**Visit note: mains mower for a garden-centre chain**

The chain sells to owners of town lawns up to 600 m², many of them older, who don't want petrol or batteries. It wants a corded walk-behind mower that drives itself and collects the grass.

**Use**
- Mow 600 m² in an hour, cutting at least 400 mm wide.
- Pass a 600 mm garden gate.
- One control sets the cut for the whole machine, from 35 mm or lower to 70 mm or higher.
- Travel at 3 to 4.5 km/h, also up a 10 degree slope with a full catcher, and turn without dragging a wheel.
- Catcher of at least 55 litres, holding 10 kg of wet grass and showing when it is full.
- Mowing without the catcher must be possible. A side-discharge accessory will follow.
- Grip 850 to 1,100 mm above the ground at every cutting height. The handle folds without tools.
- At most 40 kg with the catcher empty, so that two people can lift it into a car.

**Supply and safety**
- 230 V, 50 Hz, at most 2,000 W.
- Customers use their own garden lead: 7 to 12 mm thick, with an IP44 socket for a two-pole CEE 7/17 plug (4.8 mm pins, 19 mm apart). A tug must not unplug it.
- Class II, IPX4, and blade tip speed within the mower standard's 96.5 m/s.
- Two separate actions start the blade. One release stops it, within 5 seconds.

**Business**
- 50,000 a year.
- Shelf price 349 euros, which leaves about 140 euros for making it.

The designer's answer:

**What the lawn and the gate fix**

I start with width. At 3.6 km/h a 460 mm cut covers 3,600 x 0.46 = 1,660 m² an hour. If half the time goes in turning and emptying, 830 m² remain, enough for the 600 asked. A 460 mm blade needs a deck 480 mm across, and its turned-out rim reaches 254 mm from the centre. Wheels beside it, 59 mm deep with their caps, would make the mower 2 x (254 + 59) = 626 mm wide, too much for the gate. So the wheels stand ahead of and behind the round deck, and the width is 524 mm.

The load cases follow. The mower comes to 34 kg. I allow for half of it on the front axle while mowing, though the handle and the catcher keep the real share lower. I design the bag for 120 N of grass. With 10 kg in it, a 10 degree slope pulls back with 44 x 9.81 x sin 10° = 75 N. The handle's hard case is lifting the rear by the grip with a full bag. The 454 N act about 590 mm behind the front axle and the grip is 1,490 mm behind it, so the front axle keeps about 275 N and the lift takes about 180 N. At 795 mm behind the handle's pivots, that puts 72 N m into each tube. A 22 x 1.5 mm steel tube then sees about 155 MPa, two thirds of its yield. At each foot a pin in one of three bracket holes sets the handle's height. It sits 48 mm from the clamping bolt, so it takes up to 72/0.048 = 1,500 N.

**One motor, two jobs**

A second motor for travel would simplify the drive, but it adds a motor, its switching and its wiring to a 140 euro machine. I use one 1,800 W induction motor at 3,000 rpm. The blade sits directly on its shaft: pi x 0.46 x 50 = 72 m/s at the tip, inside the limit, so the blade needs no reduction. A V-belt takes the travel power from the same shaft to a small bought gearbox.

The speed is 3,000 x 40/52 x 10/56 x 14/84 = 69 rpm at the rear wheels, or 3.6 km/h on a 280 mm wheel. A sprung clutch in the gearbox engages the drive. A spring of about 78 N rocks the gearbox back to keep the belt tight, so there is no tensioner pulley.

**Keeping the gears in mesh while the deck rises**

One control must lift all four wheels. Both axles are cranks of 70 mm, joined by a flat 19 x 5 mm link, so they swing together and the deck stays level. A swing of 47 degrees gives 50 mm of lift.

If the gearbox sat on the moving wheel axle, its pulley would shift 50 mm vertically and 25 mm along the mower, and a 10 mm belt would not follow. I put the gearbox's cross shaft on the rear crank's pivot instead. A 14-tooth pinion of module 2 drives an 84-tooth ring inside each rear wheel. Their centre distance is 2 x (84 - 14)/2 = 70 mm, the crank's own length, so the mesh is the same at every height. Each pinion has a sliding pawl as a freewheel, which lets the outer wheel run ahead in a turn.

The lever is a 1.5 mm spring-steel leaf whose pin drops into one of six holes, 125 mm from the pivot. Two springs help the hand. At the lowest cut each pulls 4.6 N/mm x 48 mm = 220 N at a 31 mm lever, together 14 N m against about 15 N m of weight. At the highest cut they give only 5.6 N m.

**Deck, air and grass**

Cast aluminium would make a lighter deck, but the price decides for 1.5 mm DC01 steel, deep drawn, trimmed, pierced and powder coated. Drawing asks for generous radii; the shoulder has 36 mm. The blade clears the wall by 238.5 - 230 = 8.5 mm, and its edge runs 6 mm above the rim. Its raised trailing wings lift the grass and blow it up a ramp into the rear tunnel.

A sprung flap shuts the tunnel when the catcher is off. A small prop can hold it ajar for rear discharge. A sprung side door covers the opening for the later accessory.

**Keeping mains voltage away from wet steel**

Class II means no earth, so the steel deck needs a second barrier. The motor stands on a glass-filled nylon seat with one ring of bolts to the motor and another to the deck. The motor's shaft is insulated too. Steel sleeves carry the bolts' clamp, because nylon would creep under it. A nylon disc covers the deck below the motor's bolts.

A fan on the shaft draws air through slots under the hood and blows it down the motor. I estimate 15 litres a second against 9 needed.

The switch box hangs on the right tube. Its inlet faces the ground, and two hooks beside it are meant to hold the lead. The upper bail pulls a trigger 7 mm towards the switch, which closes after 3 mm, but a disc under the button locks the trigger until the button is pressed. Releasing the bail opens the switch, and a brake in the motor stops the blade. A second bail works the clutch.

**Hanging the catcher**

A moulded lid hooks into sockets on the handle brackets, and a cloth bag hangs below it on a 7 mm wire frame. The grass sits about 230 mm behind the hooks, so the frame's foot leans on the mower 190 mm below them with 120 x 230/190 = 145 N. Bare legs 240 mm long would see about 520 MPa from that, so a welded stay braces each side. A thin flag on the lid floats on the air from the bag and drops when the bag is full.

**Making 50,000 a year**

Hood, covers, lid and wheel hubs are injection moulded, mostly in PP, with walls around 2.5 mm and draft along the pull. That also keeps the mass down. The hood, the motor's cover and seat and the switch box's shells use flame-retardant grades. Brackets, arms, link and lever are stamped in one thickness each, and the handles are bent tube. Pinions and blade carrier are pressed and sintered, since each has an outline that a die can form. The blade is C45, formed, hardened and ground. Motor, gearbox, switch, inlet, belt and fasteners are bought.

Assembly runs from the deck outwards:
- brackets and side door;
- motor on its seat, then the pulley;
- gearbox inside the rear base, then belt, belt cover, carrier and blade;
- axles, lever and link;
- fan and hood;
- handle, catcher and flap;
- pinions and wheels last.

**Check against the brief**

The model doesn't yet have the changes that I ask for below: it still has the weaker lift springs, the smaller catcher, the handle's crossbar and its joints in their old place, a side door without a latch, the wide-mouthed lead hooks and the handle's two outer height holes.

- Area: met on paper, 830 m² an hour with half the time lost. To be tested.
- Cutting width: met, 460 mm. Gate: met, 524 mm over the wheel caps.
- Cutting height: met, 30 to 80 mm with one lever. Near the top I estimate 110 N at the grip, because the springs have slackened. That is heavy for older users, so before release the springs must be made twice as strong. That leaves 34 x 9.81 x 0.07 - 2 x 5.6 = 12 N m there, or about 75 N, and asks for about 80 N downward at the lowest cut; the room for them and the load on the link have to be worked out.
- Speed: met, 3.6 km/h at 3,000 rpm and slightly less under load.
- Slope: the wheels should slip at about 137 N of thrust, against 75 N of slope plus rolling drag. To be tested on wet grass, as is whether the front wheels stay down with a full catcher. On the level they then carry only 454 x 70/660 = 48 N, so their load on the slope has to be worked out first, with the longer bag.
- Turning: met at the rear wheels by the freewheels, missed at the front ones. They don't swivel, so they skid sideways unless the user presses the grip down to lift them. Swivelling wheels would take a new front axle and more length, so before release I ask the chain whether its customers can lift the front at each turn.
- Catcher volume: missed. The bag holds 0.126 m² x 0.333 m = 42 litres and the lid about 4, so 46 against 55. Before release, bag, frame and lid must grow by 80 mm, which adds 0.08 x 0.38 x 0.333 m = 10 litres and makes 56, to be measured, and the handle's crossbar must move back with the joints beside it to let them lift out. That leaves 270 of the 350 mm for the operator's stride, to be tried in walking and in lifting the catcher out, and the loads on the frame's foot and the front wheels are to be worked out again.
- Grass load: designed for 120 N. To be tested, as is the full indicator.
- Mowing without the catcher: possible with the flap propped, but thrown stones are to be tested. The side opening is ready, but its door has only a spring, with no latch or switch. A hand could lift it while the blade turns, so before release it needs a latch that opens only on purpose.
- Grip: met with the middle setting, 931 to 981 mm over all cuts. The top setting gives 1,085 to 1,135 mm and leaves the range from the 50 mm cut upward. The lowest, 755 to 805 mm, is too low at every cut. Both outer holes in the brackets must be left out: to suit the range they would have to lie within 8 mm of the middle one, too close for 6.3 mm holes.
- Folding: met, with two hand knobs at the feet.
- Mass: met, 34 kg.
- Supply: met, 1,800 W at 230 V. The inlet suits the stated lead's socket. The lead hooks suit only the thicker leads: their mouths are 10 mm wide, so a 7 mm lead can slip out. They must be reshaped to hold both; a tug on each is to be tested.
- Class II: designed in, insulation to be tested. IPX4: to be tested.
- Tip speed: met, 72 m/s.
- Starting and stopping: met, button and bail to start, one release to stop. The 5 seconds are to be tested.
- Cost: not costed; the parts and assembly must be priced against the 140 euros before release. The single motor, the pressed deck and the direct blade drive serve it.

design.py (build123d, millimetres) builds the pieces and their assembly, and ends with product, the parts list, where each made piece names the folder of its shop programs. Its other words: bodies: what moves as one, the first standing still; joins: how the copies of a body hold; joints: a tree, each at 0 in the pose drawn; stops: copies that meet at the end of a range; loops: pins that close a linkage; couples: gears, screws, belts and cables; followers: pushed along until they touch; rolls: how it runs on the floor; springs: their two ends; cables: drawn only; order: each copy with the way it comes from, and how far; show: about six seconds of the product at work; along: threaded on before the wire is fixed; prop: only held or worked on; in_place: wound, tied or threaded where it sits; limbs: a latch, tab or flap that bends as part of its piece; carries: the load of its use; yearly: how many are made in a year; spec: the ratings, loads, sizes and flows of such a product. Part 1 of 4:

FILE: design.py
"""Corded, self-propelled rotary mower with grass catcher. The blade turns about z; the front is -y, the operator's right -x."""
from functools import cache
from math import acos, asin, atan2, copysign, cos, degrees, hypot, pi, radians, sin, sqrt, tan

from build123d import *


def polar(r, angle, about=(0, 0)):
    return about[0] + r * cos(radians(angle)), about[1] + r * sin(radians(angle))


WALL, RIB, DRAFT = 2.5, 1.6, 0.75  # of the mouldings
PILOT = {2.9: 2.2, 3.9: 3, 4.8: 3.7}  # holes for tapping screws
SIDES = (-1, 1)  # right, left
SIDE = Plane.YZ  # a side view: y, z, and x across

# Deck
DECK_T, DECK_R, SHOULDER_R = 1.5, 240, 36
RIM_Z, RIM_W, RIM_R = 24, 14, 5
DECK_Z, TUNNEL_Z, TUNNEL_X = 150, 250, 170
RAMP_Y, WALL_END_Y, ROOF_END_Y = (150, 232), 293, 328
SEAT_BOLTS = [polar(99, a) for a in (55, 145, 235, 325)]  # of the motor's seat
BELT_COVER_STUDS, COVER_FEET = [polar(96, a) for a in (165, 255, 345)], [polar(120, a) for a in (25, 115, 205, 295)]
BRACKET_BOLTS, BASE_SCREW = [(272, 128), (275, 182)], (262, 42)
CROSS_SEAT_SCREWS, TOWER_SCREW = [(-100, 260), (0, 260)], (90, 290)
CABLE_HOLE = Plane((115, RAMP_Y[0] + (RAMP_Y[1] - RAMP_Y[0]) / 4, DECK_Z + (TUNNEL_Z - DECK_Z) / 4), z_dir=(0, DECK_Z - TUNNEL_Z, RAMP_Y[1] - RAMP_Y[0]))  # in the ramp
OUTLET = [(-30, 46, 12), (95, 46, 12), (95, 124, 12), (-30, 124, 12)]  # behind the side door
PLATE_T, PLATE_Z = 3, RIM_Z + DECK_T  # carries the front axle
PLATE_TOP = PLATE_Z + PLATE_T
COVER_X = 175.5  # the front cover's side, inside the sweep of the link's pin
COVER_SCREWS, SPACER_L = [(-100, -315), (100, -315)], 64
SHELF_Z, TOWER_X, CHUTE = 100, (30, 150), [(205, 34), (287, 100)]  # rear base

# Wheels and height
FRONT_R, REAR_R, FRONT_Y, REAR_Y = 105, 140, -300, 360
WHEEL_X, WHEEL_W, TREAD_T, WEB_Z, WEB_T, HUB_END = 203, 50, 8, 23, 3, 34.7
CAP_R = {FRONT_R: 88, REAR_R: 117}
SPOKES, TREAD_PITCH, PETAL_R = 5, 36, 30
GUSSET_R, SPOKE_Z = 62, (0.5, WHEEL_W - 2)  # deep spokes bear a rear wheel's side load
FRONT_GUSSET_R, FRONT_SPOKE_Z = 30, (0.5, 42)  # and a front wheel's
MODULE, PINION_TEETH, RING_TEETH = 2, 14, 84
CRANK, CRANK_ANGLE = MODULE * (RING_TEETH - PINION_TEETH) / 2, 50
MESH = CRANK_ANGLE + 180
STUB_AT, LINK_AT, TIE_AT = polar(CRANK, CRANK_ANGLE), (-4, 42), (48, -0.5)
FRONT_PIVOT = (FRONT_Y - STUB_AT[0], FRONT_R - STUB_AT[1])
REAR_PIVOT = (REAR_Y - STUB_AT[0], REAR_R - STUB_AT[1])
HEIGHTS = range(30, 81, 10)  # of the cut
SWINGS = [CRANK_ANGLE - degrees(asin((STUB_AT[1] + HEIGHTS[0] - h) / CRANK)) for h in HEIGHTS]
ARM_X, ARM_T, ROD_D, TIE_D, BUSH_D, SLOT_W = 179, 4, 12, 14, 18, 13
OVERTRAVEL = 1.5  # past the first and the last height, so that the pin finds its hole before the tie rod meets its stop
HEIGHT_RANGE = (-OVERTRAVEL, SWINGS[-1] + OVERTRAVEL)
ARM_OUT = ARM_X + ARM_T
AXLE_PLAY = 0.2  # of the rear axle, each way
COLLAR_X, JOURNAL_X, STUB_END = ARM_OUT + 4, WHEEL_X + 35, WHEEL_X + 50
AXLE_SEAT_X, AXLE_SEAT_PITCH, AXLE_SEAT_TOP = 138, 12.5, FRONT_PIVOT[1] + ROD_D / 2 + 0.3
LINK_T, LINK_W, LINK_X, LINK_PIN_D = 5, 19, ARM_OUT + 0.4, 6
LEVER_T, LEVER_W, LEVER_ANGLE, DETENT_R, LEVER_STUDS, LEVER_ROOT = 1.5, 38, 118, 125, (28, 50), 62
LIFT_X, LUG_AT, ANCHOR_AT, HOOK_HOLE = 118, (0, 32), (-230, 50), 5  # two springs on the front axle bear part of the weight
GRIP_ANGLE, GRIP_X, TAB_ALONG, TAB_ACROSS, TAB_R = 70, (200, 236), (32, 92), 140, 6  # the tab passes under the catcher's socket and the grip outside its studs

# Motor and drive
MOTOR_R, MOTOR_Z, MOTOR_TOP, SHAFT_D, KEY_W = 72, 170, 305, 17, 5
FLANGE_R, FLANGE_T, SEAT_T, MOTOR_BOLTS = 80, 16, 4, [polar(65, a) for a in (10, 100, 190, 280)]
SLEEVE_D, FLOOR_T, SHAFT_HOLE_D = 12, 2, 44  # steel sleeves carry the clamp of the seat's bolts; its floor covers the deck
FAN_Z, FAN_D, COWL_R, COWL_EYE_D = (MOTOR_TOP + 3, MOTOR_TOP + 21), 140, MOTOR_R + 8, 80
HOOD_SCREWS = [polar(92, a) for a in (45, 135, 225, 315)]
BELT_Z, PULLEY_D, GEARBOX_PULLEY_D, GEARBOX_AT, GEARBOX_TEETH = 128, 40, 52, (92, REAR_PIVOT[0]), (10, 56)
BELT_W, BELT_OUT, BELT_IN, FLANK, GROOVE_IN = 10, 2, 4, 18, 6.5  # ZX section V-belt
GEARBOX_EAR, EAR_Z = (14, 275), 83  # a spring under the ear rocks the gearbox back and keeps the belt tight
BELT_SPRING = dict(wire=1.4, outer=10, active_coils=14, free_length=48, fitted_length=30)
PULLEY_Z, PULLEY_HUB_D, CARRIER_Z = (95, 136), 30, 45
BLADE_T, CUT_R, BLADE_DROP, BEVEL, LUG_X = 3, 230, 12, 25, 30
PINION_X, PINION_FACE, PINION_NECK = (198, 219), 13, 22.5
PAWL_X, PAWL_T, PAWL_L, POCKET_R, POCKET_ANGLE = (204, 209), 3, 13.8, 8.4, 84
SHIM_T = 1  # of the washer that shuts a pinion's ratchet
CLIP_X = (ARM_OUT + 3, PINION_X[1] + 0.1, PINION_X[0] - SHIM_T - 1.2)

# Hood: rings of half width, front y and z, rear y and z
HOOD_FLOOR = 232
SEAM = (133, -155, 252, 183, 290)
UPPER_HOOD = [SEAM, (130, -142, 277, 180, 318), (122, -118, 310, 173, 345), (105, -85, 340, 158, 364), (79, -45, 361, 132, 376), (42, 0, 372, 96, 380)]
LOWER_HOOD = [SEAM, (131, -153, 242, 178, 258), (123, -138, HOOD_FLOOR, 160, HOOD_FLOOR)]
HOOD_POSTS = [(s * x, y, z) for x, y, z in ((76, -100, 278), (84, 104, 337)) for s in SIDES]
COVER_R, COVER_STEP_Z, COVER_NECK_R, GLAND_ANGLE, GLAND_Z, GLAND_R = 132, 180, 116, 140, 206, 110

# Doors
DOOR_HINGE, DOOR_W, DOOR_ARM_W, DOOR_PIN_D, FLAP_ROD_D = (152, 180), 105, 60, 6, 8
DOOR_SEAT_STUDS = [(-158, -25), (-158, 25)]
FLAP_HINGE, FLAP_ANGLE, SHUT_ANGLE, FLAP_W, FLAP_L, FLAP_SKIRT = (310, 275), 45, -59, 169, 225, 6
FLAP_SPRING = dict(d=3, r=7.5, angle=38 * 360 + 52, legs=(39.8, 78), free=-280)  # 1.4 N m on the shut flap
DOOR_SPRING = dict(d=2.2, r=4.8, angle=36 * 360 + 265, legs=(26, 34), free=-175)  # 0.65 N m on the shut door
DOOR_SPACER_Y, DOOR_SPACER_L = 44.5, 10  # a spacer on each side of that spring keeps its legs on their stops
FLAP_SLOT_X, FLAP_SLOT_Y = -1, (44, 66.2)
PROP_AT, PROP_W, PROP_SCREW_X, PROP_SWING = (118, 56, 14), 26, 135, 132
FLAP = Location((0, *FLAP_HINGE), (FLAP_ANGLE, 0, 0))
SHUT = Plane(Location((0, *FLAP_HINGE), (SHUT_ANGLE, 0, 0))).offset(FLAP_SKIRT)  # the face that the flap shuts on

# Handle, in its own frame: y along the tubes
FOOT, HANDLE_ANGLE = (341, 357), 31
HANDLE = Location((0, *FOOT), (HANDLE_ANGLE, 0, 0))
TUBE_D, TUBE_WALL, LOWER_X, UPPER_X = 22, 1.5, 211, 216
INDEX_Y, KNOB_Y, CLIP_Y, DOWEL_Y, JOINT_Y, CROSSBAR_Y, ANCHOR_Y, BOX_Y = 14, 62, 212, 466, 508, 552, 768, 795
FLAT_Y, FLAT_L, LOWER_BEND, UPPER_BEND, FOAM_Y = 455, 102, 35, 36, 954
PEG_D, PEG_SHANK, PEG_COLLAR, PEG_L = 6, 7, (8.5, 1.5), TUBE_D + 6  # the pin that sets the handle's height
INDEX_STEP = 12  # between the handle's three heights
BRACKET_T, JOGGLE_Z, JOGGLE = 3, 300, 24
SOCKET_STUDS, SOCKET_W = [(335, 269), (348, 285)], 17
BAIL_D, BAIL_R, BAIL_X, PAD_X, PAD_SCREW = 7, 9, 184, 21, (921, 0)
START_PIVOT, START_LEG, START_SWING = (904, 0), 72, 25
DRIVE_PIVOT, DRIVE_LEG, DRIVE_SWING = (942, 7), -71, 30.5
START_EYE, DRIVE_EYE, EYE_D = (-BAIL_X, *polar(20, START_LEG, START_PIVOT)), (BAIL_X, *polar(30, DRIVE_LEG, DRIVE_PIVOT)), 2.2  # for the wires' ends


def mirrored(half):
    """A run of points, and back along its mirror image."""
    return [(-x, *rest) for x, *rest in half] + half[::-1]


LOWER_TUBE = mirrored([(LOWER_X, 0, 0), (LOWER_X, CROSSBAR_Y, 0)])
GRIP_BAR = [(UPPER_X, 992, 0), (36, 1016, 44)]
UPPER_TUBE = mirrored([(UPPER_X, FLAT_Y, 0), *GRIP_BAR])
START_BAIL = mirrored([(UPPER_X - 11.5, *START_PIVOT), (BAIL_X, *START_PIVOT), (BAIL_X, *polar(26, START_LEG, START_PIVOT)), (BAIL_X - 2, 980, 64), (32, 970, 97)])
DRIVE_BAIL = mirrored([(UPPER_X - 10.6, *DRIVE_PIVOT), (BAIL_X, *DRIVE_PIVOT), (BAIL_X, *polar(40, DRIVE_LEG, DRIVE_PIVOT)), (32, 1018, -14)])

# Switch box, about the right tube
BOX = HANDLE * Pos(-UPPER_X, BOX_Y)
BOX_OUTLINE, BOX_H = [(-18, -71, 11), (84, -71, 16), (104, -39, 16), (104, 35, 20), (68, 71, 16), (-18, 71, 11)], 22
BOX_SCREWS, SWITCH_SCREWS = [(19, -58), (19, 58), (90, -36), (64, 56)], [(58, -7), (74, -19)]
BUTTON_AT, BUTTON_TOP, BUTTON_PUSH, TRIGGER_T = (37, 5), 38, 4.5, 3
TRIGGER_PULL, TRIGGER_TRAVEL = 7, 8  # what the bail draws, and the room for it
GUIDE_Y, SPRING_Y, PLUNGER_AT, CORD_X, CORD_D = (-34, 28), (-32, -12), (66, -35), 46, 6.5
PARTITION = [(50, 90), (50, -25), (76, -25), (76, -48), (34, -50), (34, -90), (130, -90), (130, 90)]  # shuts the live parts off from tube, wire, button and trigger
INLET_AT, INLET_NECK = (72, 24), 18
INLET_SCREWS = [(INLET_AT[0] + s * 13, INLET_AT[1]) for s in SIDES]

# Catcher, in the frame of its lid's rim
LID_ORIGIN, LID_ANGLE = (391, 329), 31
LID = Location((0, *LID_ORIGIN), (LID_ANGLE, 0, 0))
_, CREST_Y, LID_H = (LID.inverse() * FLAP * Pos(0, FLAP_L - WALL, FLAP_SKIRT)).position  # the flap's tip lies on the lid
LID_W, LID_Y, TROUGH_Z, LIFT_ANGLE = 183, (-35, 470), 22, 97
HOOK = [polar(along, LIFT_ANGLE - LID_ANGLE, (y, 0)) for y, along in ((-36, 4), (-36, -50), (-10, -61), (-10, 4))]
CARRY_SCREWS, INDICATOR_AT, INDICATOR_SCREW_Y = [(0, 131), (0, 356)], (140, 277), 238
FRAME_D, FRAME_X, FRAME_Z, FRAME_R, CLOTH_T = 7, 162, 6, 14, 1  # the wire frame in the bag
FRAME_Y, CLIP_R, CLIP_L = (12, 438), FRAME_D / 2 + 1.2, 180
STAY_D, STAY_UP, STAY_Y = 6, 20, 250  # braces each side of the frame
FRAME_SCREWS = [(s * x, y) for x, y in ((FRAME_X, 42), (100, FRAME_Y[1])) for s in SIDES]


def on_side(place, y, z):
    """Where a point of a tilted frame lies in the side view."""
    return tuple((place * Pos(0, y, z)).position)[1:]


MOUTH_FOOT = on_side(SHUT.location, 208.5, CLIP_R)  # the frame's foot, in its clip, leans on the rear base's shelf
BAG_CORNERS = [MOUTH_FOOT, *[on_side(LID, y, FRAME_Z) for y in FRAME_Y], (832, 182)]
FRAME = mirrored([(4, *BAG_CORNERS[2]), *[(FRAME_X, *p) for p in BAG_CORNERS[2::-1]]])


# ---- Features

def cut(*tools):
    add(list(tools), mode=Mode.SUBTRACT)


def trim(tool):
    add(tool, mode=Mode.INTERSECT)


def corners_of(corners):
    """Each corner (x, y, radius) with the ways to its neighbours, half its angle, and 1 if it points outward."""
    points = [Vector(*c[:2]) for c in corners]
    turn = sum(p.cross(q).Z for p, q in zip(points, points[1:] + points[:1]))
    for k, p in enumerate(points):
        a, b = (points[k - 1] - p).normalized(), (points[(k + 1) % len(points)] - p).normalized()
        yield p, (*corners[k], 0)[2], a, b, radians(a.get_angle(b)) / 2, copysign(1, b.cross(a).Z * turn)


def shrunk(corners, by):
    """The corners of an outline that lies further in."""
    return [(*tuple(p + (a + b).normalized() * by * out / sin(half))[:2], r and max(r - by * out, 0.2)) for p, r, a, b, half, out in corners_of(corners)]


def outline(corners):
    arcs = [(p + a * r / tan(half), p + (a + b).normalized() * (r / sin(half) - r), p + b * r / tan(half)) for p, r, a, b, half, _ in corners_of(corners)]
    edges = []
    for arc, following in zip(arcs, arcs[1:] + arcs[:1]):
        edges += [Edge.make_three_point_arc(*arc)] if arc[0] != arc[2] else []
        edges += [Edge.make_line(arc[2], following[0])] if arc[2] != following[0] else []
    return Wire(edges)


def rect(x0, x1, y0, y1, r=0):
    return [(x0, y0, r), (x1, y0, r), (x1, y1, r), (x0, y1, r)]


def prism(corners, z0, z1, draft=0, inset=0, on=Plane.XY):
    """An outline extruded from z0 to z1, narrowing by the draft."""
    first = Pos(0, 0, z0) * outline(shrunk(corners, inset))
    if not draft:
        return on * Solid.extrude(Face(first), (0, 0, z1 - z0))
    return on * Solid.make_loft([first, Pos(0, 0, z1) * outline(shrunk(corners, inset + abs(z1 - z0) * tan(radians(draft))))], ruled=True)


def peg(d, z0, z1, at=(0, 0), draft=0, on=Plane.XY):
    """A round boss or hole from z0 to z1, narrowing by the draft."""
    plane, h = Plane((*at[:2], z0), z_dir=(0, 0, z1 - z0)), abs(z1 - z0)
    return on * (Solid.make_cone(d / 2, d / 2 - h * tan(radians(draft)), h, plane) if draft else Solid.make_cylinder(d / 2, h, plane))


def pilot(size, z0, z1, at=(0, 0)):
    """A cored hole for a tapping screw, from its mouth."""
    return peg(PILOT[size] + 0.1, z0, z1, at, 0.5)


def turned(section, inset=0):
    """A section of corners (r, z, radius) revolved about z; its points on the axis stay there."""
    moved = [(c[0] and m[0], *m[1:]) for c, m in zip(section, shrunk(section, inset))]
    return Solid.revolve(Face(Plane.XZ * outline(moved)), 360, Axis.Z)


def around(count, shape, start=0):
    return [Rot(0, 0, start + 360 * k / count) * shape for k in range(count)]


def bent(points, d, r, wall=0):
    with BuildPart() as rod:
        with BuildLine() as path:
            FilletPolyline(*points, radius=r)
        with BuildSketch(Plane(points[0], z_dir=Vector(points[1]) - Vector(points[0]))):
            Circle(d / 2)
            if wall:
                Circle(d / 2 - wall, mode=Mode.SUBTRACT)
        sweep(path=path.wire())
    return rod.part


def k_factor(r, t):
    return 0.38 if r <= t else 0.43 if r <= 3 * t else 0.5


def allowance(angle, r, t):
    return radians(abs(angle)) * (r + k_factor(r, t) * t)


def joggle(offset, angle, r, t):
    """Two opposite bends: the flat distance between their lines, and how much longer the flat is than the piece."""
    a, middle = radians(angle), r + t / 2
    straight = (offset - 2 * middle * (1 - cos(a))) / sin(a)
    return straight + allowance(angle, r, t), straight * (1 - cos(a)) + 2 * (allowance(angle, r, t) - middle * sin(a))


def sheet(t, corners, holes=(), bends=(), windows=()):
    """A blank with holes (x, y, d), folded at bends (from, to, angle, radius), the outermost first. What lies left of a line moves."""
    with BuildPart() as blank:
        with BuildSketch():
            add(Face(outline(corners)))
            for x, y, d in holes:
                with Locations((x, y)):
                    Circle(d / 2, mode=Mode.SUBTRACT)
            for window in windows:
                cut(Face(outline(window)))
        extrude(amount=t, dir=(0, 0, 1))
    part = blank.part
    for start, end, angle, r in bends:
        line, zone = Vector(end) - Vector(start), allowance(angle, r, t)
        frame = Plane(start, x_dir=line, z_dir=(0, 0, 1)).location * Pos(0, -zone / 2)
        part, beyond = frame.inverse() * part, prism(rect(0, line.length, 0, 500), -100, 100)
        leaf = Pos(0, -zone) * part & beyond
        axis = Axis((0, 0, t + r), (1, 0, 0)) if angle > 0 else Axis((0, 0, -r), (-1, 0, 0))
        knee = Solid.revolve(leaf.faces().sort_by(Axis.Y)[0], abs(angle), axis)
        part = frame * (part - beyond + knee + leaf.rotate(axis, abs(angle)))
    return Part(part.solids())


def toothed(teeth, root, tip, thin, module=MODULE):
    """The outline of involute teeth, thinner by the backlash."""
    pitch = module * teeth / 2
    base, involute = pitch * cos(radians(20)), lambda r: tan(acos(base / r)) - acos(base / r)
    radii = (low := max(root, base), (low + tip) / 2, tip)
    half = [degrees((pi * module / 2 - thin) / (2 * pitch) + involute(pitch) - involute(r)) for r in radii]
    edges = []
    for k in range(teeth):
        a = 360 * k / teeth
        up, down = ([polar(r, a + s * h) for r, h in zip(radii, half)] for s in SIDES)
        floor = [polar(root, a + b) for b in (half[0], 180 / teeth, 360 / teeth - half[0])]
        edges += [Edge.make_three_point_arc(*p) for p in (up, (up[2], polar(tip, a), down[2]), down[::-1], floor)]
        if root < base:
            edges += [Edge.make_line(down[0], floor[0]), Edge.make_line(polar(root, a - half[0]), up[0])]
    return Wire(edges)


# ---- Deck

@cache
def deck_form(inset):
    """The drawn shape, run out at the rim and at the rear: 0 gives its outside, the sheet's thickness its inside."""
    waist = (TUNNEL_X, (DECK_R - TUNNEL_X * cos(radians(40))) / sin(radians(40)), 40)
    plan = mirrored([(DECK_R, -DECK_R, DECK_R), (DECK_R, DECK_R * tan(radians(20)), DECK_R), waist, (TUNNEL_X, 500, 0)])
    side = [(-300, 0), (400, 0), (400, TUNNEL_Z), (RAMP_Y[1], TUNNEL_Z, 45), (RAMP_Y[0], DECK_Z, 35), (-300, DECK_Z)]
    with BuildPart() as form:
        add(prism(plan, 10, 300, inset=inset))
        trim(prism(side, -300, 300, inset=inset, on=SIDE))
        roof = [f for f in form.faces() if f.normal_at().Z > 0.5]
        rims = [e for f in roof for e in f.edges() if abs(e.center().X) > TUNNEL_X / 2 or e.center().Y < 0]
        fillet([e for e in rims if sum(e in f.edges() for f in roof) == 1], SHOULDER_R - inset)
        add(prism(rect(-300, 300, -300, 400 - inset), 0, PLATE_Z - inset))
        fillet([e for e in form.edges().filter_by_position(Axis.Z, PLATE_Z - inset - 0.1, PLATE_Z - inset + 0.1) if hypot(*tuple(e.center())[:2]) < 299], RIM_R + inset)
    return form.part, plan


def deck_holes():
    """(x, y, d) through the roof, and (y, z, d) through both side walls."""
    studs = [(*p, 5) for p in (*BELT_COVER_STUDS, *DOOR_SEAT_STUDS)]
    free = [(*p, 5.5) for p in (*CROSS_SEAT_SCREWS, *COVER_FEET, TOWER_SCREW)] + [(*p, 9) for p in SEAT_BOLTS]
    roof = [(0, 0, SHAFT_HOLE_D), *studs, *free]
    return roof, [(*BASE_SCREW, 5.5), *[(*p, 9) for p in BRACKET_BOLTS]]


def make_deck():
    (outside, plan), (roof, walls) = deck_form(0), deck_holes()
    with BuildPart() as deck:
        add(outside)
        trim(prism(plan, RIM_Z - 1, 300, inset=-RIM_W))
        trim(prism([(-300, 0), (280, 0), (WALL_END_Y, 70), (WALL_END_Y, 150), (ROOF_END_Y, 205), (ROOF_END_Y, 300), (-300, 300)], -300, 300, on=SIDE))
        cut(deck_form(DECK_T)[0], prism(OUTLET, -300, -200, on=SIDE), peg(10, -5, 5, on=CABLE_HOLE))
        cut(*[peg(d, 130, 300, (x, y)) for x, y, d in roof], *[peg(d, -200, 200, (y, z), on=SIDE) for y, z, d in walls])
    return deck.part


def deck_dome(gap):
    """The round part of the deck, for what lies against it."""
    return turned([(0, 0), (DECK_R + 1.5, 0), (DECK_R, DECK_Z, SHOULDER_R), (0, DECK_Z)], -gap)


AXLE_SEAT_SCREWS = [(s * AXLE_SEAT_X, FRONT_PIVOT[0] + t * AXLE_SEAT_PITCH) for s in SIDES for t in SIDES]
PLATE_R = DECK_R + RIM_R + 0.5

FRONT_PLATE = dict(
    t=PLATE_T, holes=[(*p, 5.5) for p in COVER_SCREWS + AXLE_SEAT_SCREWS],
    corners=mirrored([(80, -335, 20), (115, -367, 8), (160, -367, 10), (166, -200, 3), (*polar(PLATE_R, -50), 0), (*polar(PLATE_R / cos(radians(20)), -70), PLATE_R)]))


def make_front_plate():
    return sheet(**FRONT_PLATE)

def front_cover_form(inset):
    nose = [(-90, 0), (-90, DECK_Z + WALL + 0.2), (-215, DECK_Z + WALL + 0.2, 130), (-360, 86, 50), (-378, 0)]
    swell = mirrored([(180, 16), (168, 3), (150, -5), (112, -10), (78, -8), (62, 0)])  # two shoulders with a valley between
    skin = lambda sunk: Solid.make_loft([SIDE.offset(x) * outline(shrunk(nose, sunk + h)) for x, h in swell], ruled=True)
    badge = mirrored([(35, -256, 4), (29, -330, 24)])
    pockets = [[(s * 116, y, 3), (s * 146, y + 8, 3), (s * 146, y - 18, 3), (s * 116, y - 26, 3)] for s in SIDES for y in (-236, -274)]
    with BuildPart() as form:
        add(skin(inset))
        trim(prism(mirrored([(COVER_X, -420, 0), (COVER_X, -180, 30), (146, -122, 12), (88, -140, 20), (58, -182, 20)]), 15, 200, DRAFT, inset))
        cut(prism(badge, 170, 80, 1, -inset) - skin(inset + 3), *[prism(p, 170, 80, 1, -inset) - skin(inset + 1) for p in pockets])
    return form.part


def make_front_cover():
    top = PLATE_TOP + SPACER_L
    with BuildPart() as cover:
        add(front_cover_form(0))
        cut(front_cover_form(WALL) - [peg(9, top, 150, p, -DRAFT) for p in COVER_SCREWS])
        cut(deck_dome(0.2), peg(2 * DECK_R + 6, 0, PLATE_Z + RIM_R + 1, draft=1), prism(rect(-200, 200, -450, -90), -50, PLATE_TOP), *[pilot(4.8, top, top + 21, p) for p in COVER_SCREWS])
        cut(prism(mirrored([(104, 20, 0), (88, 46, 6)]), 340, 400, on=Plane.XZ))
        cut(prism([(FRONT_PIVOT[0] + y, z) for y, z in mirrored([(12, 20), (11, AXLE_SEAT_TOP + 1)])], -200, 200, on=SIDE))
    return cover.part


def rear_base_form(inset):
    (y0, z0), (y1, z1) = CHUTE
    chute = prism([(150, z0), (y0, z0), (2 * y1 - y0, 2 * z1 - z0), (150, 2 * z1 - z0)], -200, 10, inset=-inset, on=SIDE) & prism(rect(-210, 0, 100, 400), SHELF_Z + 1, 0, 0.5, -inset)
    with BuildPart() as form:
        add(prism(rect(-TUNNEL_X + DECK_T, TUNNEL_X - DECK_T, 186, 480), RIM_Z - inset, SHELF_Z - inset, 0.5, inset))
        add(prism(rect(*TOWER_X, 180, 480), 60, TUNNEL_Z - DECK_T - inset, 0.5, inset))
        cut(peg(2 * (DECK_R + 1 + inset), 20, 260, draft=-0.5), chute)
        cut(prism(rect(0, 160, 150, 390), DECK_Z, 260) - deck_form(DECK_T + inset)[0])
        split(bisect_by=SHUT.offset(-inset), keep=Keep.BOTTOM)
    return form.part


BELT_WINDOW, WINDOW_Y = rect(37, 136, BELT_Z - 11, BELT_Z + 11, 4), 250


def make_rear_base():
    # Closes the blade's room; the grass leaves up its ramp and over its shelf, beside the tower that houses the gearbox
    roof = TUNNEL_Z - DECK_T
    with BuildPart() as base:
        add(rear_base_form(0))
        cut(rear_base_form(WALL))
        cut(prism(rect(-200, 200, WALL_END_Y - 4, 500), 0, SHELF_Z - WALL, DRAFT))
        add(peg(9, roof - 1, roof - 16, TOWER_SCREW, DRAFT))
        cut(peg(5.5, SHELF_Z, EAR_Z, GEARBOX_EAR), pilot(4.8, roof, roof - 17, TOWER_SCREW))
        cut(peg(5.5, -200, 200, BASE_SCREW, on=SIDE), prism(BELT_WINDOW, -WINDOW_Y, -100, on=Plane.XZ))
    return base.part


def make_cross_seat():
    section = [(246, 240), (248, 268, 3), (253, 272, 3), (255, 290, 6), (266, 303, 3), (272.5, 303, 3), (274, 240)]
    form = lambda inset: prism(section, -200, 200, inset=inset, on=SIDE) & prism(rect(-TUNNEL_X + 0.5, TUNNEL_X - 0.5, 200, 300), 210, 310, DRAFT, inset)
    with BuildPart() as seat:
        add(form(0))
        cut(form(WALL) - [peg(9, TUNNEL_Z, 272, p, -0.5) for p in CROSS_SEAT_SCREWS] - [prism(rect(x - 6, x + 6, 240, 280), 268, 310, -0.5) for x, _ in CROSS_SEAT_SCREWS])
        cut(prism(rect(-200, 200, 200, 300), 200, TUNNEL_Z))
        cut(*[pilot(4.8, TUNNEL_Z, 272, p) for p in CROSS_SEAT_SCREWS], *[prism(rect(x - 4, x + 4, 252, 270, 1), 310, 271, 0.5) for x, _ in CROSS_SEAT_SCREWS])
    return seat.part


def on_handle(y, z=0):
    return on_side(HANDLE, y, z)


def bracket(side):
    """Carries the handle, the flap and the rear axle; its arc of holes sets the height, and the ends of its notch stop the tie rod."""
    (y, z), (u, v), (apart, longer) = REAR_PIVOT, on_handle(KNOB_Y), joggle(JOGGLE, 45, BRACKET_T, BRACKET_T)
    up = lambda p: (p[0], p[1] + longer, *p[2:])
    stop = degrees(atan2(TIE_AT[1], TIE_AT[0])) - HEIGHT_RANGE[1]
    ledge = [polar(TIE_D / 2, stop - 90, polar(r, stop, REAR_PIVOT)) for r in (39, 57)]
    corners = [(236, 178, 10), (256, 118, 10), (292, 98, 10), (296, 46, 12), (338, 31, 4), (*ledge[1], 2), (*ledge[0], 2), (y + 37, z - 17, 8), (y + 37, z - SLOT_W / 2, 2),
               (y, z - SLOT_W / 2), (y, z + SLOT_W / 2), (430, z + SLOT_W / 2 + (430 - y) * tan(radians(OVERTRAVEL)), 6), (402, 290, 8), (350, 290, 3),
               *map(up, [(350, 333, 4), (428, 388, 20), (402, 426, 20), (312, 423, 14), (254, 333, 6)]), (254, 294, 4), (236, 282, 8)]
    holes = [(*REAR_PIVOT, BUSH_D + 0.2), (*FLAP_HINGE, FLAP_ROD_D + 0.3), (262, 268, 6), up((356, 400, 6))]
    holes += [(*p, 9) for p in BRACKET_BOLTS] + [(*p, 5) for p in SOCKET_STUDS] + [(*polar(DETENT_R, LEVER_ANGLE - s, REAR_PIVOT), 8.4) for s in SWINGS]
    holes += [up((*polar(INDEX_Y - KNOB_Y, HANDLE_ANGLE + k * INDEX_STEP, (u, v)), PEG_D + 0.3)) for k in (-1, 0, 1)]
    first = JOGGLE_Z + allowance(45, BRACKET_T, BRACKET_T) / 2
    bends = [((200, line), (450, line), side * angle, BRACKET_T) for line, angle in ((first + apart, -45), (first, 45))]
    windows = [(305, 342, 2), (333, 342, 2), (319, 366, 2)], rect(u - 4.2, u + 4.2, v - 4.2, v + 4.2, 0.5)  # the square takes the neck of an ISO 8678 M8 bolt
    return dict(t=BRACKET_T, corners=corners, holes=holes, bends=bends, windows=[[up(p) for p in window] for window in windows])


def make_right_bracket():
    return sheet(**bracket(-1))


def make_left_bracket():
    return sheet(**bracket(1))


def make_socket(side):
    """The pocket on a bracket that takes a hook of the catcher."""
    face = side * (TUNNEL_X + BRACKET_T)
    pocket = [on_side(LID, *p) for p in HOOK]
    with BuildPart() as socket:
        add(prism([(324, 257, 3), (366, 257, 20), (393.5, 260, 3), (389, 298, 2), (324, 298, 3)], face, face + side * SOCKET_W, DRAFT, on=SIDE))
        cut(prism(pocket, face, face + side * (SOCKET_W - 4), 0.5, -0.2, SIDE))
        hollow = prism([(326.5, 259.5), (363, 259.5), (358.6, 295.5), (326.5, 295.5)], face, face + side * (SOCKET_W - WALL), DRAFT, on=SIDE)
        cut(hollow - [peg(9.5, face, face + side * SOCKET_W, p, -DRAFT, SIDE) for p in SOCKET_STUDS])
        cut(*[peg(5.3, face, face + side * SOCKET_W, p, -0.5, SIDE) for p in SOCKET_STUDS])
    return socket.part


def make_right_socket():
    return make_socket(-1)


def make_left_socket():
    return make_socket(1)


# ---- Doors

def flap_form(inset):
    """In the flap's frame: the hinge is the x axis."""
    across, crowns = (180, 140, 100, 72, 44, 16), {-20: (15, 24, 28, 30, 31, 31), 70: (18, 27, 31, 32, 33, 33), 150: (17, 26, 31, 32, 37, 38), 235: (11, 21, 28, 31, 43, 45)}

    def skin(sunk):
        tops = [Edge.make_spline([(x, y, z - sunk) for x, z in mirrored(list(zip(across, heights)))]) for y, heights in crowns.items()]
        return Solid.extrude(Face(Shell.make_loft([Wire([top]) for top in tops]).face().wrapped), (0, 0, -70))

    pockets = [rect(-48, 48, 36, 74, 3), [(-134, 44, 4), (-92, 40, 4), (-92, 96, 4), (-134, 110, 4)]]
    pockets += [[(s * 134, 132, 3), (s * 104, 120, 3), (s * 104, 146, 3), (s * 134, 160, 3)] for s in SIDES]
    with BuildPart() as form:
        add(prism(rect(-FLAP_W, FLAP_W, -10, FLAP_L + 0.26, 6), -9 - inset, 60, 1, inset))
        trim(skin(inset))
        cut(*[prism(p, 50, 10, 1, -inset) - skin(inset + 2) for p in pockets])
    return form.part


def prop_screw_hole():
    x, *at = PROP_AT
    return peg(3.2, x - 20, PROP_SCREW_X, at, on=SIDE) + peg(6, PROP_SCREW_X, 250, at, on=SIDE)


def make_flap():
    x, y, z = PROP_AT
    x0, x1 = x - PROP_W / 2 + 0.1, x + PROP_W / 2 + 1
    window = [(x0, y - 10), (x1, y - 10), (x1, y + 49, 3), (x0, y + 34, 3)]
    rib = prism(rect(-200, x0, FLAP_SLOT_Y[1] + 0.2, FLAP_SLOT_Y[1] + 0.2 + RIB), 45, 10, 0.5)  # spreads the spring's push across the flap
    with BuildPart() as flap:
        add(flap_form(0))
        cut(flap_form(WALL) - prism(window, 40, z - 3, 0.5, -WALL - 0.8) - rib)
        cut(prism(window, 0, 50, -0.5), prism(rect(FLAP_SLOT_X - 4, FLAP_SLOT_X + 4, *FLAP_SLOT_Y, 1), 50, 20, DRAFT))  # the spring's long leg bears on the slot's end
        cut(prism(rect(FLAP_COIL_X - 4, FLAP_COIL_X + 4, -12, -5), 0, 14, DRAFT))  # passes its short leg
        ears = [prism([(-6.8, FLAP_SKIRT), (-6.2, -10), (7, -10), (16, FLAP_SKIRT)], s * 150, s * 200, on=SIDE) for s in SIDES]
        cut(prism(rect(-200, 200, -50, 250), -20, FLAP_SKIRT) - ears)
        cut(peg(FLAP_ROD_D + 0.3, -200, 200, on=SIDE), prop_screw_hole())
    return flap.part


def make_prop():
    """Swung down past centre to its stop, it hooks over the rear base's tower and holds the flap ajar; a squeezed O-ring keeps it stiff."""
    w = PROP_W / 2
    corners = [(-w, -6, 3), (w, -6, 3), (w, 46, 3), (-w, 32, 3)]
    with BuildPart() as prop:
        add(prism(corners, -5.5, 11.5, 0.5))
        add(prism(rect(2, 10, 36, 50), -5.5, -3))  # rests under the flap's window
        cut(prism(corners, 11.5, -3, 0.5, WALL), peg(3.2, -20, 20, on=SIDE))
    return prop.part


def door_form(inset):
    (r, z), w = DOOR_HINGE, DOOR_ARM_W - 2.5
    skin = lambda sunk: turned([(0, 10), (259, 10), (251, 166, 42), (100, 178.5), (0, 178.5)], sunk)
    hump = [(-100, 130), (-100, z + 11), (-r, z + 9.5, 20), (-r - 38, z - 1, 30), (-r - 66, z - 20), (-r - 66, 130)]
    with BuildPart() as form:
        add(skin(inset))
        trim(prism(rect(-DOOR_W - 2, DOOR_W + 2, 32, 220, 12), -r - 10 + inset, -280, 1.5, inset, SIDE))
        for panel, sunk in ((rect(-84, 84, 54, 142, 12), 4), (rect(-82, 82, 100, 140, 10), 6.5)):
            cut(prism(panel, -280, -215, 3, -inset, SIDE) - skin(inset + sunk))
        add(prism(hump, -70, 70, inset=inset, on=Plane.XZ) & prism(rect(-w, w, 100, 250), -r + 8 + inset, -r - 70, DRAFT, inset, SIDE))
    return form.part


def make_side_door():
    r, z = DOOR_HINGE
    beyond = [(-r - 10, 100), (-r - 10, z - 9), (-r + 3, z - 8), (-r + 7, z - 4), (-r + 7, z + 4), (-r + 1, z + 12), (-100, z + 12), (-100, 100)]
    rib = [(-r - 3, z + 7.5), (-r - 3, z + 8.2), (-r - 36, z + 1.6, 20), (-r - 52, z - 11), (-r - 34, z - 1.8)]
    ledge = [(-r - 22, z - 8.95), (-r - 47.5, z - 8.7), (-r - 52.5, z - 12.2), (-r - 22, z - 11.9)]  # for the spring's leg
    with BuildPart() as door:
        add(door_form(0))
        cut(door_form(WALL), deck_dome(0.2), prism(beyond, -70, 70, on=Plane.XZ))
        cut(*[prism([(-100, s * (DOOR_ARM_W - 2.6)), (-192, s * (DOOR_ARM_W - 1.3), 8), (-188, s * 130), (-100, s * 130)], 100, 200) for s in SIDES])
        add([prism(rib, y - 3, y + 3, on=Plane.XZ) for y in (-32, 0, 32)] + [prism(ledge, 9 - DOOR_LEG_Y, -9 - DOOR_LEG_Y, on=Plane.XZ)])
        cut(peg(DOOR_PIN_D + 0.3, -70, 70, (-r, z), on=Plane.XZ))
    return door.part


def make_door_seat():
    r, z = DOOR_HINGE
    y0, y1, leg = DOOR_ARM_W - 1, DOOR_ARM_W + 3, -r - DOOR_SPRING["r"] - DOOR_SPRING["d"] / 2
    with BuildPart() as seat:
        add(prism([(-r - 28, DECK_Z), (-r + 16, DECK_Z), (-r + 10, z + 9, 6), (-r - 8, z + 9, 8)], -70, 70, on=Plane.XZ))
        trim(prism(rect(-200, -100, -y1, y1), DECK_Z, 200, 0.5))
        cut(prism(rect(-200, -100, -y0, y0), DECK_Z + 3, 200, -0.5))
        add(prism(rect(leg - WALL, leg, -DOOR_LEG_Y - 7, 7 - DOOR_LEG_Y), DECK_Z + 3, DECK_Z + 14, 0.5))  # for the spring's leg
        cut(peg(DOOR_PIN_D + 0.3, -70, 70, (-r, z), on=Plane.XZ), *[peg(5.5, DECK_Z, DECK_Z + 4, p) for p in DOOR_SEAT_STUDS])
    return seat.part


FLAP_ROD_L, DOOR_PIN_L, ROD_THREAD = 2 * (TUNNEL_X + BRACKET_T) + 12, 2 * (DOOR_ARM_W + 3) + 9, 15
ROD_HEADS = {DOOR_PIN_D: (10, 2.5), FLAP_ROD_D: (13, 3.5)}


def headed_rod(d, length):
    head_d, head_h = ROD_HEADS[d]
    with BuildPart() as rod:
        add([peg(head_d, -head_h, 0), peg(d, 0, length)])
    return rod.part


def make_flap_rod():
    return headed_rod(FLAP_ROD_D, FLAP_ROD_L)


def make_door_pin():
    return headed_rod(DOOR_PIN_D, DOOR_PIN_L)


def coil_height(d, angle, **_):
    return (d + 0.05) * angle / 360


FLAP_COIL_X, DOOR_LEG_Y = FLAP_SLOT_X - coil_height(**FLAP_SPRING), coil_height(**DOOR_SPRING) / 2


def torsion_spring(d, r, angle, legs, free):
    """The wire comes in along +y and winds up about z."""
    h = coil_height(d, angle)
    with BuildPart() as spring:
        add(turned(rect(r - d / 2, r + d / 2, -d / 2, h + d / 2)))
        add([peg(d * 0.999, 0, legs[0], (r, 0), on=Plane.XZ), Rot(0, 0, angle) * peg(d * 0.999, 0, -legs[1], (r, h), on=Plane.XZ)])
    return spring.part


def make_flap_spring():
    return torsion_spring(**FLAP_SPRING)


def make_door_spring():
    return torsion_spring(**DOOR_SPRING)


# ---- Motor, hood and blade

GLAND_PAD = Pos(GLAND_R, 0, GLAND_Z) * Rot(0, 89, 0)
GLAND = Rot(0, 0, GLAND_ANGLE) * GLAND_PAD


def make_motor_cover():
    section = [(0, 140), (COVER_R, 140), (COVER_R - 1, COVER_STEP_Z, 8), (COVER_NECK_R + 1, COVER_STEP_Z + 3, 3), (COVER_NECK_R, HOOD_FLOOR, 4), (0, HOOD_FLOOR)]
    form = lambda inset: turned(section, inset) - GLAND_PAD * prism(rect(-60, 20 + inset, -60, 60), -inset, 30)
    turn, outlet = Rot(0, 0, -GLAND_ANGLE), prism(mirrored([(3.2, DECK_Z - 1), (2.6, DECK_Z + 19)]), COVER_R - 5, COVER_R + 2, on=SIDE)
    with BuildPart() as cover:
        add(form(0))
        cut(form(WALL) - [turn * peg(9.5, DECK_Z, COVER_STEP_Z + 2, p, -0.5) for p in COVER_FEET])
        cut(peg(300, 130, DECK_Z), peg(2 * COWL_R, 220, 240), peg(12.5, GLAND_R - 6, GLAND_R + 2, (0, GLAND_Z), on=SIDE))
        cut(*[turn * peg(5.5, 220, 240, p) for p in HOOD_SCREWS], *[turn * pilot(4.8, DECK_Z, COVER_STEP_Z - 2, p) for p in COVER_FEET])
        cut(*[turn * Rot(0, 0, a) * outlet for a in range(-20, 91, 5) if a != 25])  # the cooling air leaves here
    return cover.part


def hood_ring(w, y0, z0, y1, z1):
    """A full oval, wider behind, that leans from the front up to the rear."""
    full = lambda v: copysign(abs(v) ** 0.7, v)
    points = [(w * full(sin(a)) * (1 - 0.06 * cos(a)), (1 - full(cos(a))) / 2) for a in (2 * pi * (k + 0.5) / 20 for k in range(20))]
    return Wire([Edge.make_spline([(x, y0 + (y1 - y0) * t, z0 + (z1 - z0) * t) for x, t in points], periodic=True)])


@cache
def hood_form(inset, way):
    """The upper (1) or lower (-1) hood as a solid; further in, it runs out past the seam."""
    rows = UPPER_HOOD if way > 0 else LOWER_HOOD
    rings = []
    for k, (w, y0, z0, y1, z1) in enumerate(rows):
        t = k / (len(rows) - 1)
        side, down = inset * (1 - 0.6 * t ** 2), way * inset * (t ** 0.7 if k else 0.2)
        rings.append(hood_ring(w - side, y0 + side, z0 - down, y1 - side, z1 - down))
    return Solid.make_loft(rings, ruled=way < 0)


def make_upper_hood():
    scoop = lambda inset: prism([(-45, 410), (-22, 381, 20), (22, 381, 20), (45, 410)], -30, -200, -10, -inset, Plane.XZ)
    panels = [rect(-47, 47, -11, 26, 4), rect(-40, 40, -135, -92, 8)]
    groove, cheek = [(99, -88, 3), (107, -88, 3), (110, 35, 200), (104, 122, 3), (96, 122, 3), (101, 35, 200)], [(150, -84, 0), (119, -78, 0), (122, 20, 60), (150, 80, 0)]
    panels += [[(s * x, y, r) for x, y, r in shoulder] for shoulder in (groove, cheek) for s in SIDES]
    with BuildPart() as hood:
        add(hood_form(0, 1))
        cut(scoop(0), *[prism(p, 400, 270, 1) - hood_form(1, 1) for p in panels[:2]], *[prism(p, 400, 240, 0.5) - hood_form(0.8, 1) for p in panels[2:]])
        cut(hood_form(3, 1) - scoop(3) - [peg(7.5, z, 380, (x, y), -0.5) for x, y, z in HOOD_POSTS])
        cut(*[pilot(3.9, z, z + 28, (x, y)) for x, y, z in HOOD_POSTS])
    return hood.part


def make_lower_hood():
    """Its cowl parts the incoming air from the fan's delivery, and leads that down along the motor"""
    roof = FAN_Z[1] + 1.5
    with BuildPart() as hood:
        add(hood_form(0, -1))
        cut(hood_form(WALL, -1))
        add([peg(14, z, HOOD_FLOOR + 1, (x, y), -0.6) for x, y, z in HOOD_POSTS])
        cut(*[peg(10, z - 3, HOOD_FLOOR - 1, (x, y), -0.6) for x, y, z in HOOD_POSTS], *[peg(4.3, z - 4, z, (x, y)) for x, y, z in HOOD_POSTS])
        add([peg(2 * (COWL_R + WALL), HOOD_FLOOR + 1, roof + WALL, draft=DRAFT), *[peg(9.5, HOOD_FLOOR + 18, HOOD_FLOOR + 1, p, -DRAFT) for p in HOOD_SCREWS]])
        cut(peg(2 * COWL_R, HOOD_FLOOR - 1, roof, draft=DRAFT), peg(COWL_EYE_D, roof, roof + WALL), *[pilot(4.8, HOOD_FLOOR, HOOD_FLOOR + 15.5, p) for p in HOOD_SCREWS])
        cut(*[prism(rect(x - 3, x + 3, 120, 142, 2.5), 220, 236) for x in range(-66, 67, 11)])  # air inlets
    return hood.part

def make_motor_seat():
    """The second insulation of a class II mower: the motor's bolts hang over its floor, and the deck's bolts keep 10 mm from the motor"""
    under, feet = MOTOR_Z - SEAT_T, [degrees(atan2(y, x)) for x, y in SEAT_BOLTS]
    cheeks = [prism([(FLANGE_R, DECK_Z), (109, DECK_Z), (109, DECK_Z + SEAT_T), (FLANGE_R, MOTOR_Z)], -14, 14, on=Plane.XZ) & prism(rect(70, 120, y - 1.5, y + 1.5), DECK_Z, MOTOR_Z, DRAFT) for y in (-11.5, 11.5)]
    ribs = around(8, prism(rect(25, FLANGE_R + 1, -1.4, 1.4), under + 1, DECK_Z + FLOOR_T, DRAFT), 32.5)
    with BuildPart() as seat:
        add(peg(2 * (FLANGE_R + 3.5), DECK_Z, MOTOR_Z, draft=1))
        cut(peg(2 * FLANGE_R, DECK_Z, under, draft=1))
        add([peg(54, under + 1, DECK_Z + FLOOR_T, draft=1), *ribs])
        add([Rot(0, 0, a) * shape for a in feet for shape in (prism(rect(FLANGE_R + 1, 110, -13, 13, 1), DECK_Z, DECK_Z + SEAT_T, 1), *cheeks)])
        cut(peg(48, DECK_Z, under, draft=1), peg(26, under, MOTOR_Z), *[peg(SLEEVE_D - 0.08, DECK_Z, MOTOR_Z, p) for p in MOTOR_BOLTS + SEAT_BOLTS])
    return seat.part

def make_seat_floor():
    """Shut in under the seat's ribs, it keeps even a loose motor bolt off the deck"""
    with BuildPart() as floor:
        add(peg(2 * FLANGE_R - 1.5, DECK_Z, DECK_Z + FLOOR_T))
        cut(peg(SHAFT_HOLE_D, DECK_Z, DECK_Z + FLOOR_T))
    return floor.part


def make_motor():
    flange = MOTOR_Z + FLANGE_T
    with BuildPart() as motor:
        add(turned([(0, MOTOR_Z), (FLANGE_R, MOTOR_Z), (FLANGE_R, flange), (MOTOR_R, flange), (MOTOR_R, MOTOR_TOP, 14), (0, MOTOR_TOP)]))
        add([peg(35, MOTOR_Z + 2, 226, (0, 88)), Rot(0, 0, GLAND_ANGLE) * prism(rect(60, 84, -14, 14, 3), 190, 214)])  # capacitor and terminal box
        cut(peg(22.2, MOTOR_Z, MOTOR_TOP), *[peg(8, MOTOR_Z, flange - 1, p) for p in MOTOR_BOLTS])
    return motor.part


KEY_Z = 76, 121


def make_motor_shaft():
    r, top = SHAFT_D / 2 - 0.015, FAN_Z[1]
    with BuildPart() as shaft:
        add(turned([(0, 54), (r, 54), (r, PULLEY_Z[1]), (11, PULLEY_Z[1]), (11, FAN_Z[0]), (6, FAN_Z[0]), (6, top), (4.5, top), (4.5, top + 1.15), (6, top + 1.15), (6, top + 4), (0, top + 4)]))
        cut(peg(10, 54, 74), prism(rect(SHAFT_D / 2 - 3, r + 1, -KEY_W / 2, KEY_W / 2), *KEY_Z), prism(rect(4.6, 7, -7, 7), FAN_Z[0], top + 5))
    return shaft.part


def make_key():
    return prism(rect(SHAFT_D / 2 - 3, SHAFT_D / 2 + 2, -KEY_W / 2, KEY_W / 2), *KEY_Z)


def make_fan():
    """Its vanes face the cowl's eye."""
    z0, z1 = FAN_Z
    with BuildPart() as fan:
        add([peg(FAN_D, z0, z0 + WALL), peg(19, z0 + 1, z1, draft=DRAFT)])
        add(around(11, prism(rect(28, FAN_D / 2 - 1, -1, 1), z0 + 1, z1, DRAFT)))
        cut(peg(12.02, z0, z1, draft=-0.5) - prism(rect(4.62, 7, -7, 7), z0, z1, 0.5))
    return fan.part


def groove(d):
    """The corners of a V-groove on a pulley of that pitch diameter."""
    top, floor = BELT_W / 2, BELT_W / 2 - (BELT_OUT + GROOVE_IN) * tan(radians(FLANK))
    return [(d / 2 + BELT_OUT, BELT_Z - top), (d / 2 - GROOVE_IN, BELT_Z - floor), (d / 2 - GROOVE_IN, BELT_Z + floor), (d / 2 + BELT_OUT, BELT_Z + top)]


KEYWAY_W, KEYWAY_TO = KEY_W + 0.05, SHAFT_D / 2 + 2.3


def keyed_bore(z0, z1):
    return peg(SHAFT_D, z0, z1) + prism(rect(0, KEYWAY_TO, -KEYWAY_W / 2, KEYWAY_W / 2), z0, z1)


def make_pulley():
    (z0, z1), rim, hub = PULLEY_Z, PULLEY_D / 2 + BELT_OUT, PULLEY_HUB_D / 2
    with BuildPart() as pulley:
        add(turned([(0, z0), (hub, z0), (hub, 2 * BELT_Z - z1), (rim, 2 * BELT_Z - z1), *groove(PULLEY_D), (rim, z1), (0, z1)]))
        cut(keyed_bore(z0, z1))
    return pulley.part


BELT_SPAN, BELT_ANGLE = hypot(*GEARBOX_AT), degrees(atan2(GEARBOX_AT[1], GEARBOX_AT[0]))


def make_belt():
    lean = 90 + degrees(asin((GEARBOX_PULLEY_D - PULLEY_D) / 2 / BELT_SPAN))

    def loop(grow, z):
        a, b = PULLEY_D / 2 + grow, GEARBOX_PULLEY_D / 2 + grow
        near, far = [polar(a, t) for t in (lean, 180, -lean)], [polar(b, t, (BELT_SPAN, 0)) for t in (-lean, 0, lean)]
        return Pos(0, 0, BELT_Z + z) * Wire([Edge.make_three_point_arc(*near), Edge.make_line(near[2], far[0]), Edge.make_three_point_arc(*far), Edge.make_line(far[2], near[0])])

    inner = BELT_W / 2 - (BELT_OUT + BELT_IN) * tan(radians(FLANK))
    with BuildPart() as belt:
        add(Solid.extrude(Face(loop(BELT_OUT, 0.2 - BELT_W / 2)), (0, 0, BELT_W - 0.4)))
        cut(Solid.make_loft([loop(BELT_OUT, -BELT_W / 2), loop(-BELT_IN, -inner), loop(-BELT_IN, inner), loop(BELT_OUT, BELT_W / 2)], ruled=True))
    return belt.part


def make_belt_cover():
    # A tray under the belt, from the motor to the rear base
    plan = [(-80, -80, 80), (80, -80, 80), (80, 50, 60), (140, 200, 30), (140, 300), (54, 300), (-22, 68, 16), (-80, 68, 42)]
    under = DECK_Z - DECK_T
    with BuildPart() as cover:
        add(prism(plan, 110, 250, -DRAFT))
        add([Rot(0, 0, degrees(atan2(y, x))) * prism(rect(70, 104, -9, 9, 6), under - 3, under) for x, y in BELT_COVER_STUDS])
        cut(prism(plan, 110 + WALL, 251, -DRAFT, WALL))
        trim(prism([(-120, 100), (260, 100), (260, 236), (RAMP_Y[1], 236), (RAMP_Y[0] + 2, under), (-120, under)], -120, 160, on=SIDE))
        trim(peg(2 * DECK_R - 1, 100, 250, draft=-0.5))
        cut(peg(38, 100, 120), *[peg(5.5, 140, 150, p) for p in BELT_COVER_STUDS])
    return cover.part


def make_carrier():
    with BuildPart() as carrier:
        add([prism(rect(-LUG_X - 12, LUG_X + 12, -20, 20, 12), CARRIER_Z, CARRIER_Z + 8), peg(32, CARRIER_Z, PULLEY_Z[0])])
        add([peg(8, CARRIER_Z, CARRIER_Z - 2.5, (s * LUG_X, 0), 8) for s in SIDES])
        cut(keyed_bore(CARRIER_Z, PULLEY_Z[0]))
    return carrier.part


EDGE_Y, EDGE_X = 32, 128
BLADE_TIP = sqrt(CUT_R ** 2 - EDGE_Y ** 2)


def blade():
    """It turns clockwise, seen from above: a stepped bar with a cutting edge and a raised wing at each end."""
    apart, longer = joggle(BLADE_DROP, 20, 6, BLADE_T)
    tip = BLADE_TIP + longer
    end = [(EDGE_X - 8, -25, 3), (EDGE_X, -EDGE_Y, 0), (tip, -EDGE_Y, 0), (tip, 32, 3), (152, 32, 3), (152, 7, 2.9), (146, 7, 2.9), (146, 25, 3)]
    bends = [((149, 14), (240, 14), 28, 6), ((58 + apart, 50), (58 + apart, -50), 20, 6), ((58, 50), (58, -50), -20, 6)]
    turn = lambda p: (-p[0], -p[1], *p[2:])
    return dict(t=BLADE_T, corners=end + [turn(p) for p in end], holes=[(0, 0, 10.2), *[(s * LUG_X, 0, 8.3) for s in SIDES]],
                bends=[b for a, c, *rest in bends for b in ((a, c, *rest), (turn(a), turn(c), *rest))])


def make_blade():
    rise = BLADE_T + 0.5
    with BuildPart() as bar:
        add(sheet(**blade()))
        cut(*around(2, prism([(-EDGE_Y, -BLADE_DROP), (-EDGE_Y + rise / tan(radians(BEVEL)), rise - BLADE_DROP), (-EDGE_Y, rise - BLADE_DROP)], EDGE_X - 12, 240, on=SIDE)))
    return bar.part


# ---- Wheel drive

CLUTCH_AT, CLUTCH_ARM, CLUTCH_SWING, CROWN_R = (124, 298, 100), 29, 24, GEARBOX_TEETH[1] / 2  # a crown wheel of module 1
ADJUSTER = Plane((CLUTCH_AT[0] + 2, 275, CLUTCH_AT[2] + CLUTCH_ARM), (1, 0, 0), (0, -1, 0)).location  # on the gearbox's lug


def make_gearbox():
    x, y = GEARBOX_AT
    with BuildPart() as case:
        add([peg(65, x - 32, x + 26, REAR_PIVOT, on=SIDE), peg(40, 80, BELT_Z - 8, GEARBOX_AT), peg(14, x + 20, CLUTCH_AT[0], CLUTCH_AT[1:], on=SIDE)])
        add(prism([(GEARBOX_EAR[0] - 9, GEARBOX_EAR[1] - 9, 6), (x - 20, GEARBOX_EAR[1] - 9), (x - 20, y), (GEARBOX_EAR[0] - 9, GEARBOX_EAR[1] + 9, 6)], EAR_Z - 3, EAR_Z))
        add([ADJUSTER * prism(rect(-10, 8, -37, 8, 3), -6, 0), ADJUSTER * prism(rect(-16, -8, -37, -27), -17, 0)])
        cut(ADJUSTER * peg(6, -6, 0), peg(ROD_D + 0.1, 0, 200, REAR_PIVOT, on=SIDE), peg(61, x - 8, x + 11, REAR_PIVOT, on=SIDE), peg(8.1, 100, 130, GEARBOX_AT))
        cut(peg(6.5, 70, 90, GEARBOX_EAR), peg(6.1, CLUTCH_AT[0] - 10, 130, CLUTCH_AT[1:], on=SIDE))
    return case.part


def make_gearbox_pulley():
    rim, z = GEARBOX_PULLEY_D / 2 + BELT_OUT, REAR_PIVOT[1] + CROWN_R
    with BuildPart() as pulley:
        add(turned([(0, z), (3.9, z), (3.9, BELT_Z - 7), (rim, BELT_Z - 7), *groove(GEARBOX_PULLEY_D), (rim, BELT_Z + 7), (0, BELT_Z + 7)]))
        add(Pos(0, 0, z - 1.5) * Solid.extrude(Face(toothed(GEARBOX_TEETH[0], 3.75, 6, 0.1, module=1)), (0, 0, 3)))
    return pulley.part


def make_belt_spring():
    return coil(**BELT_SPRING)
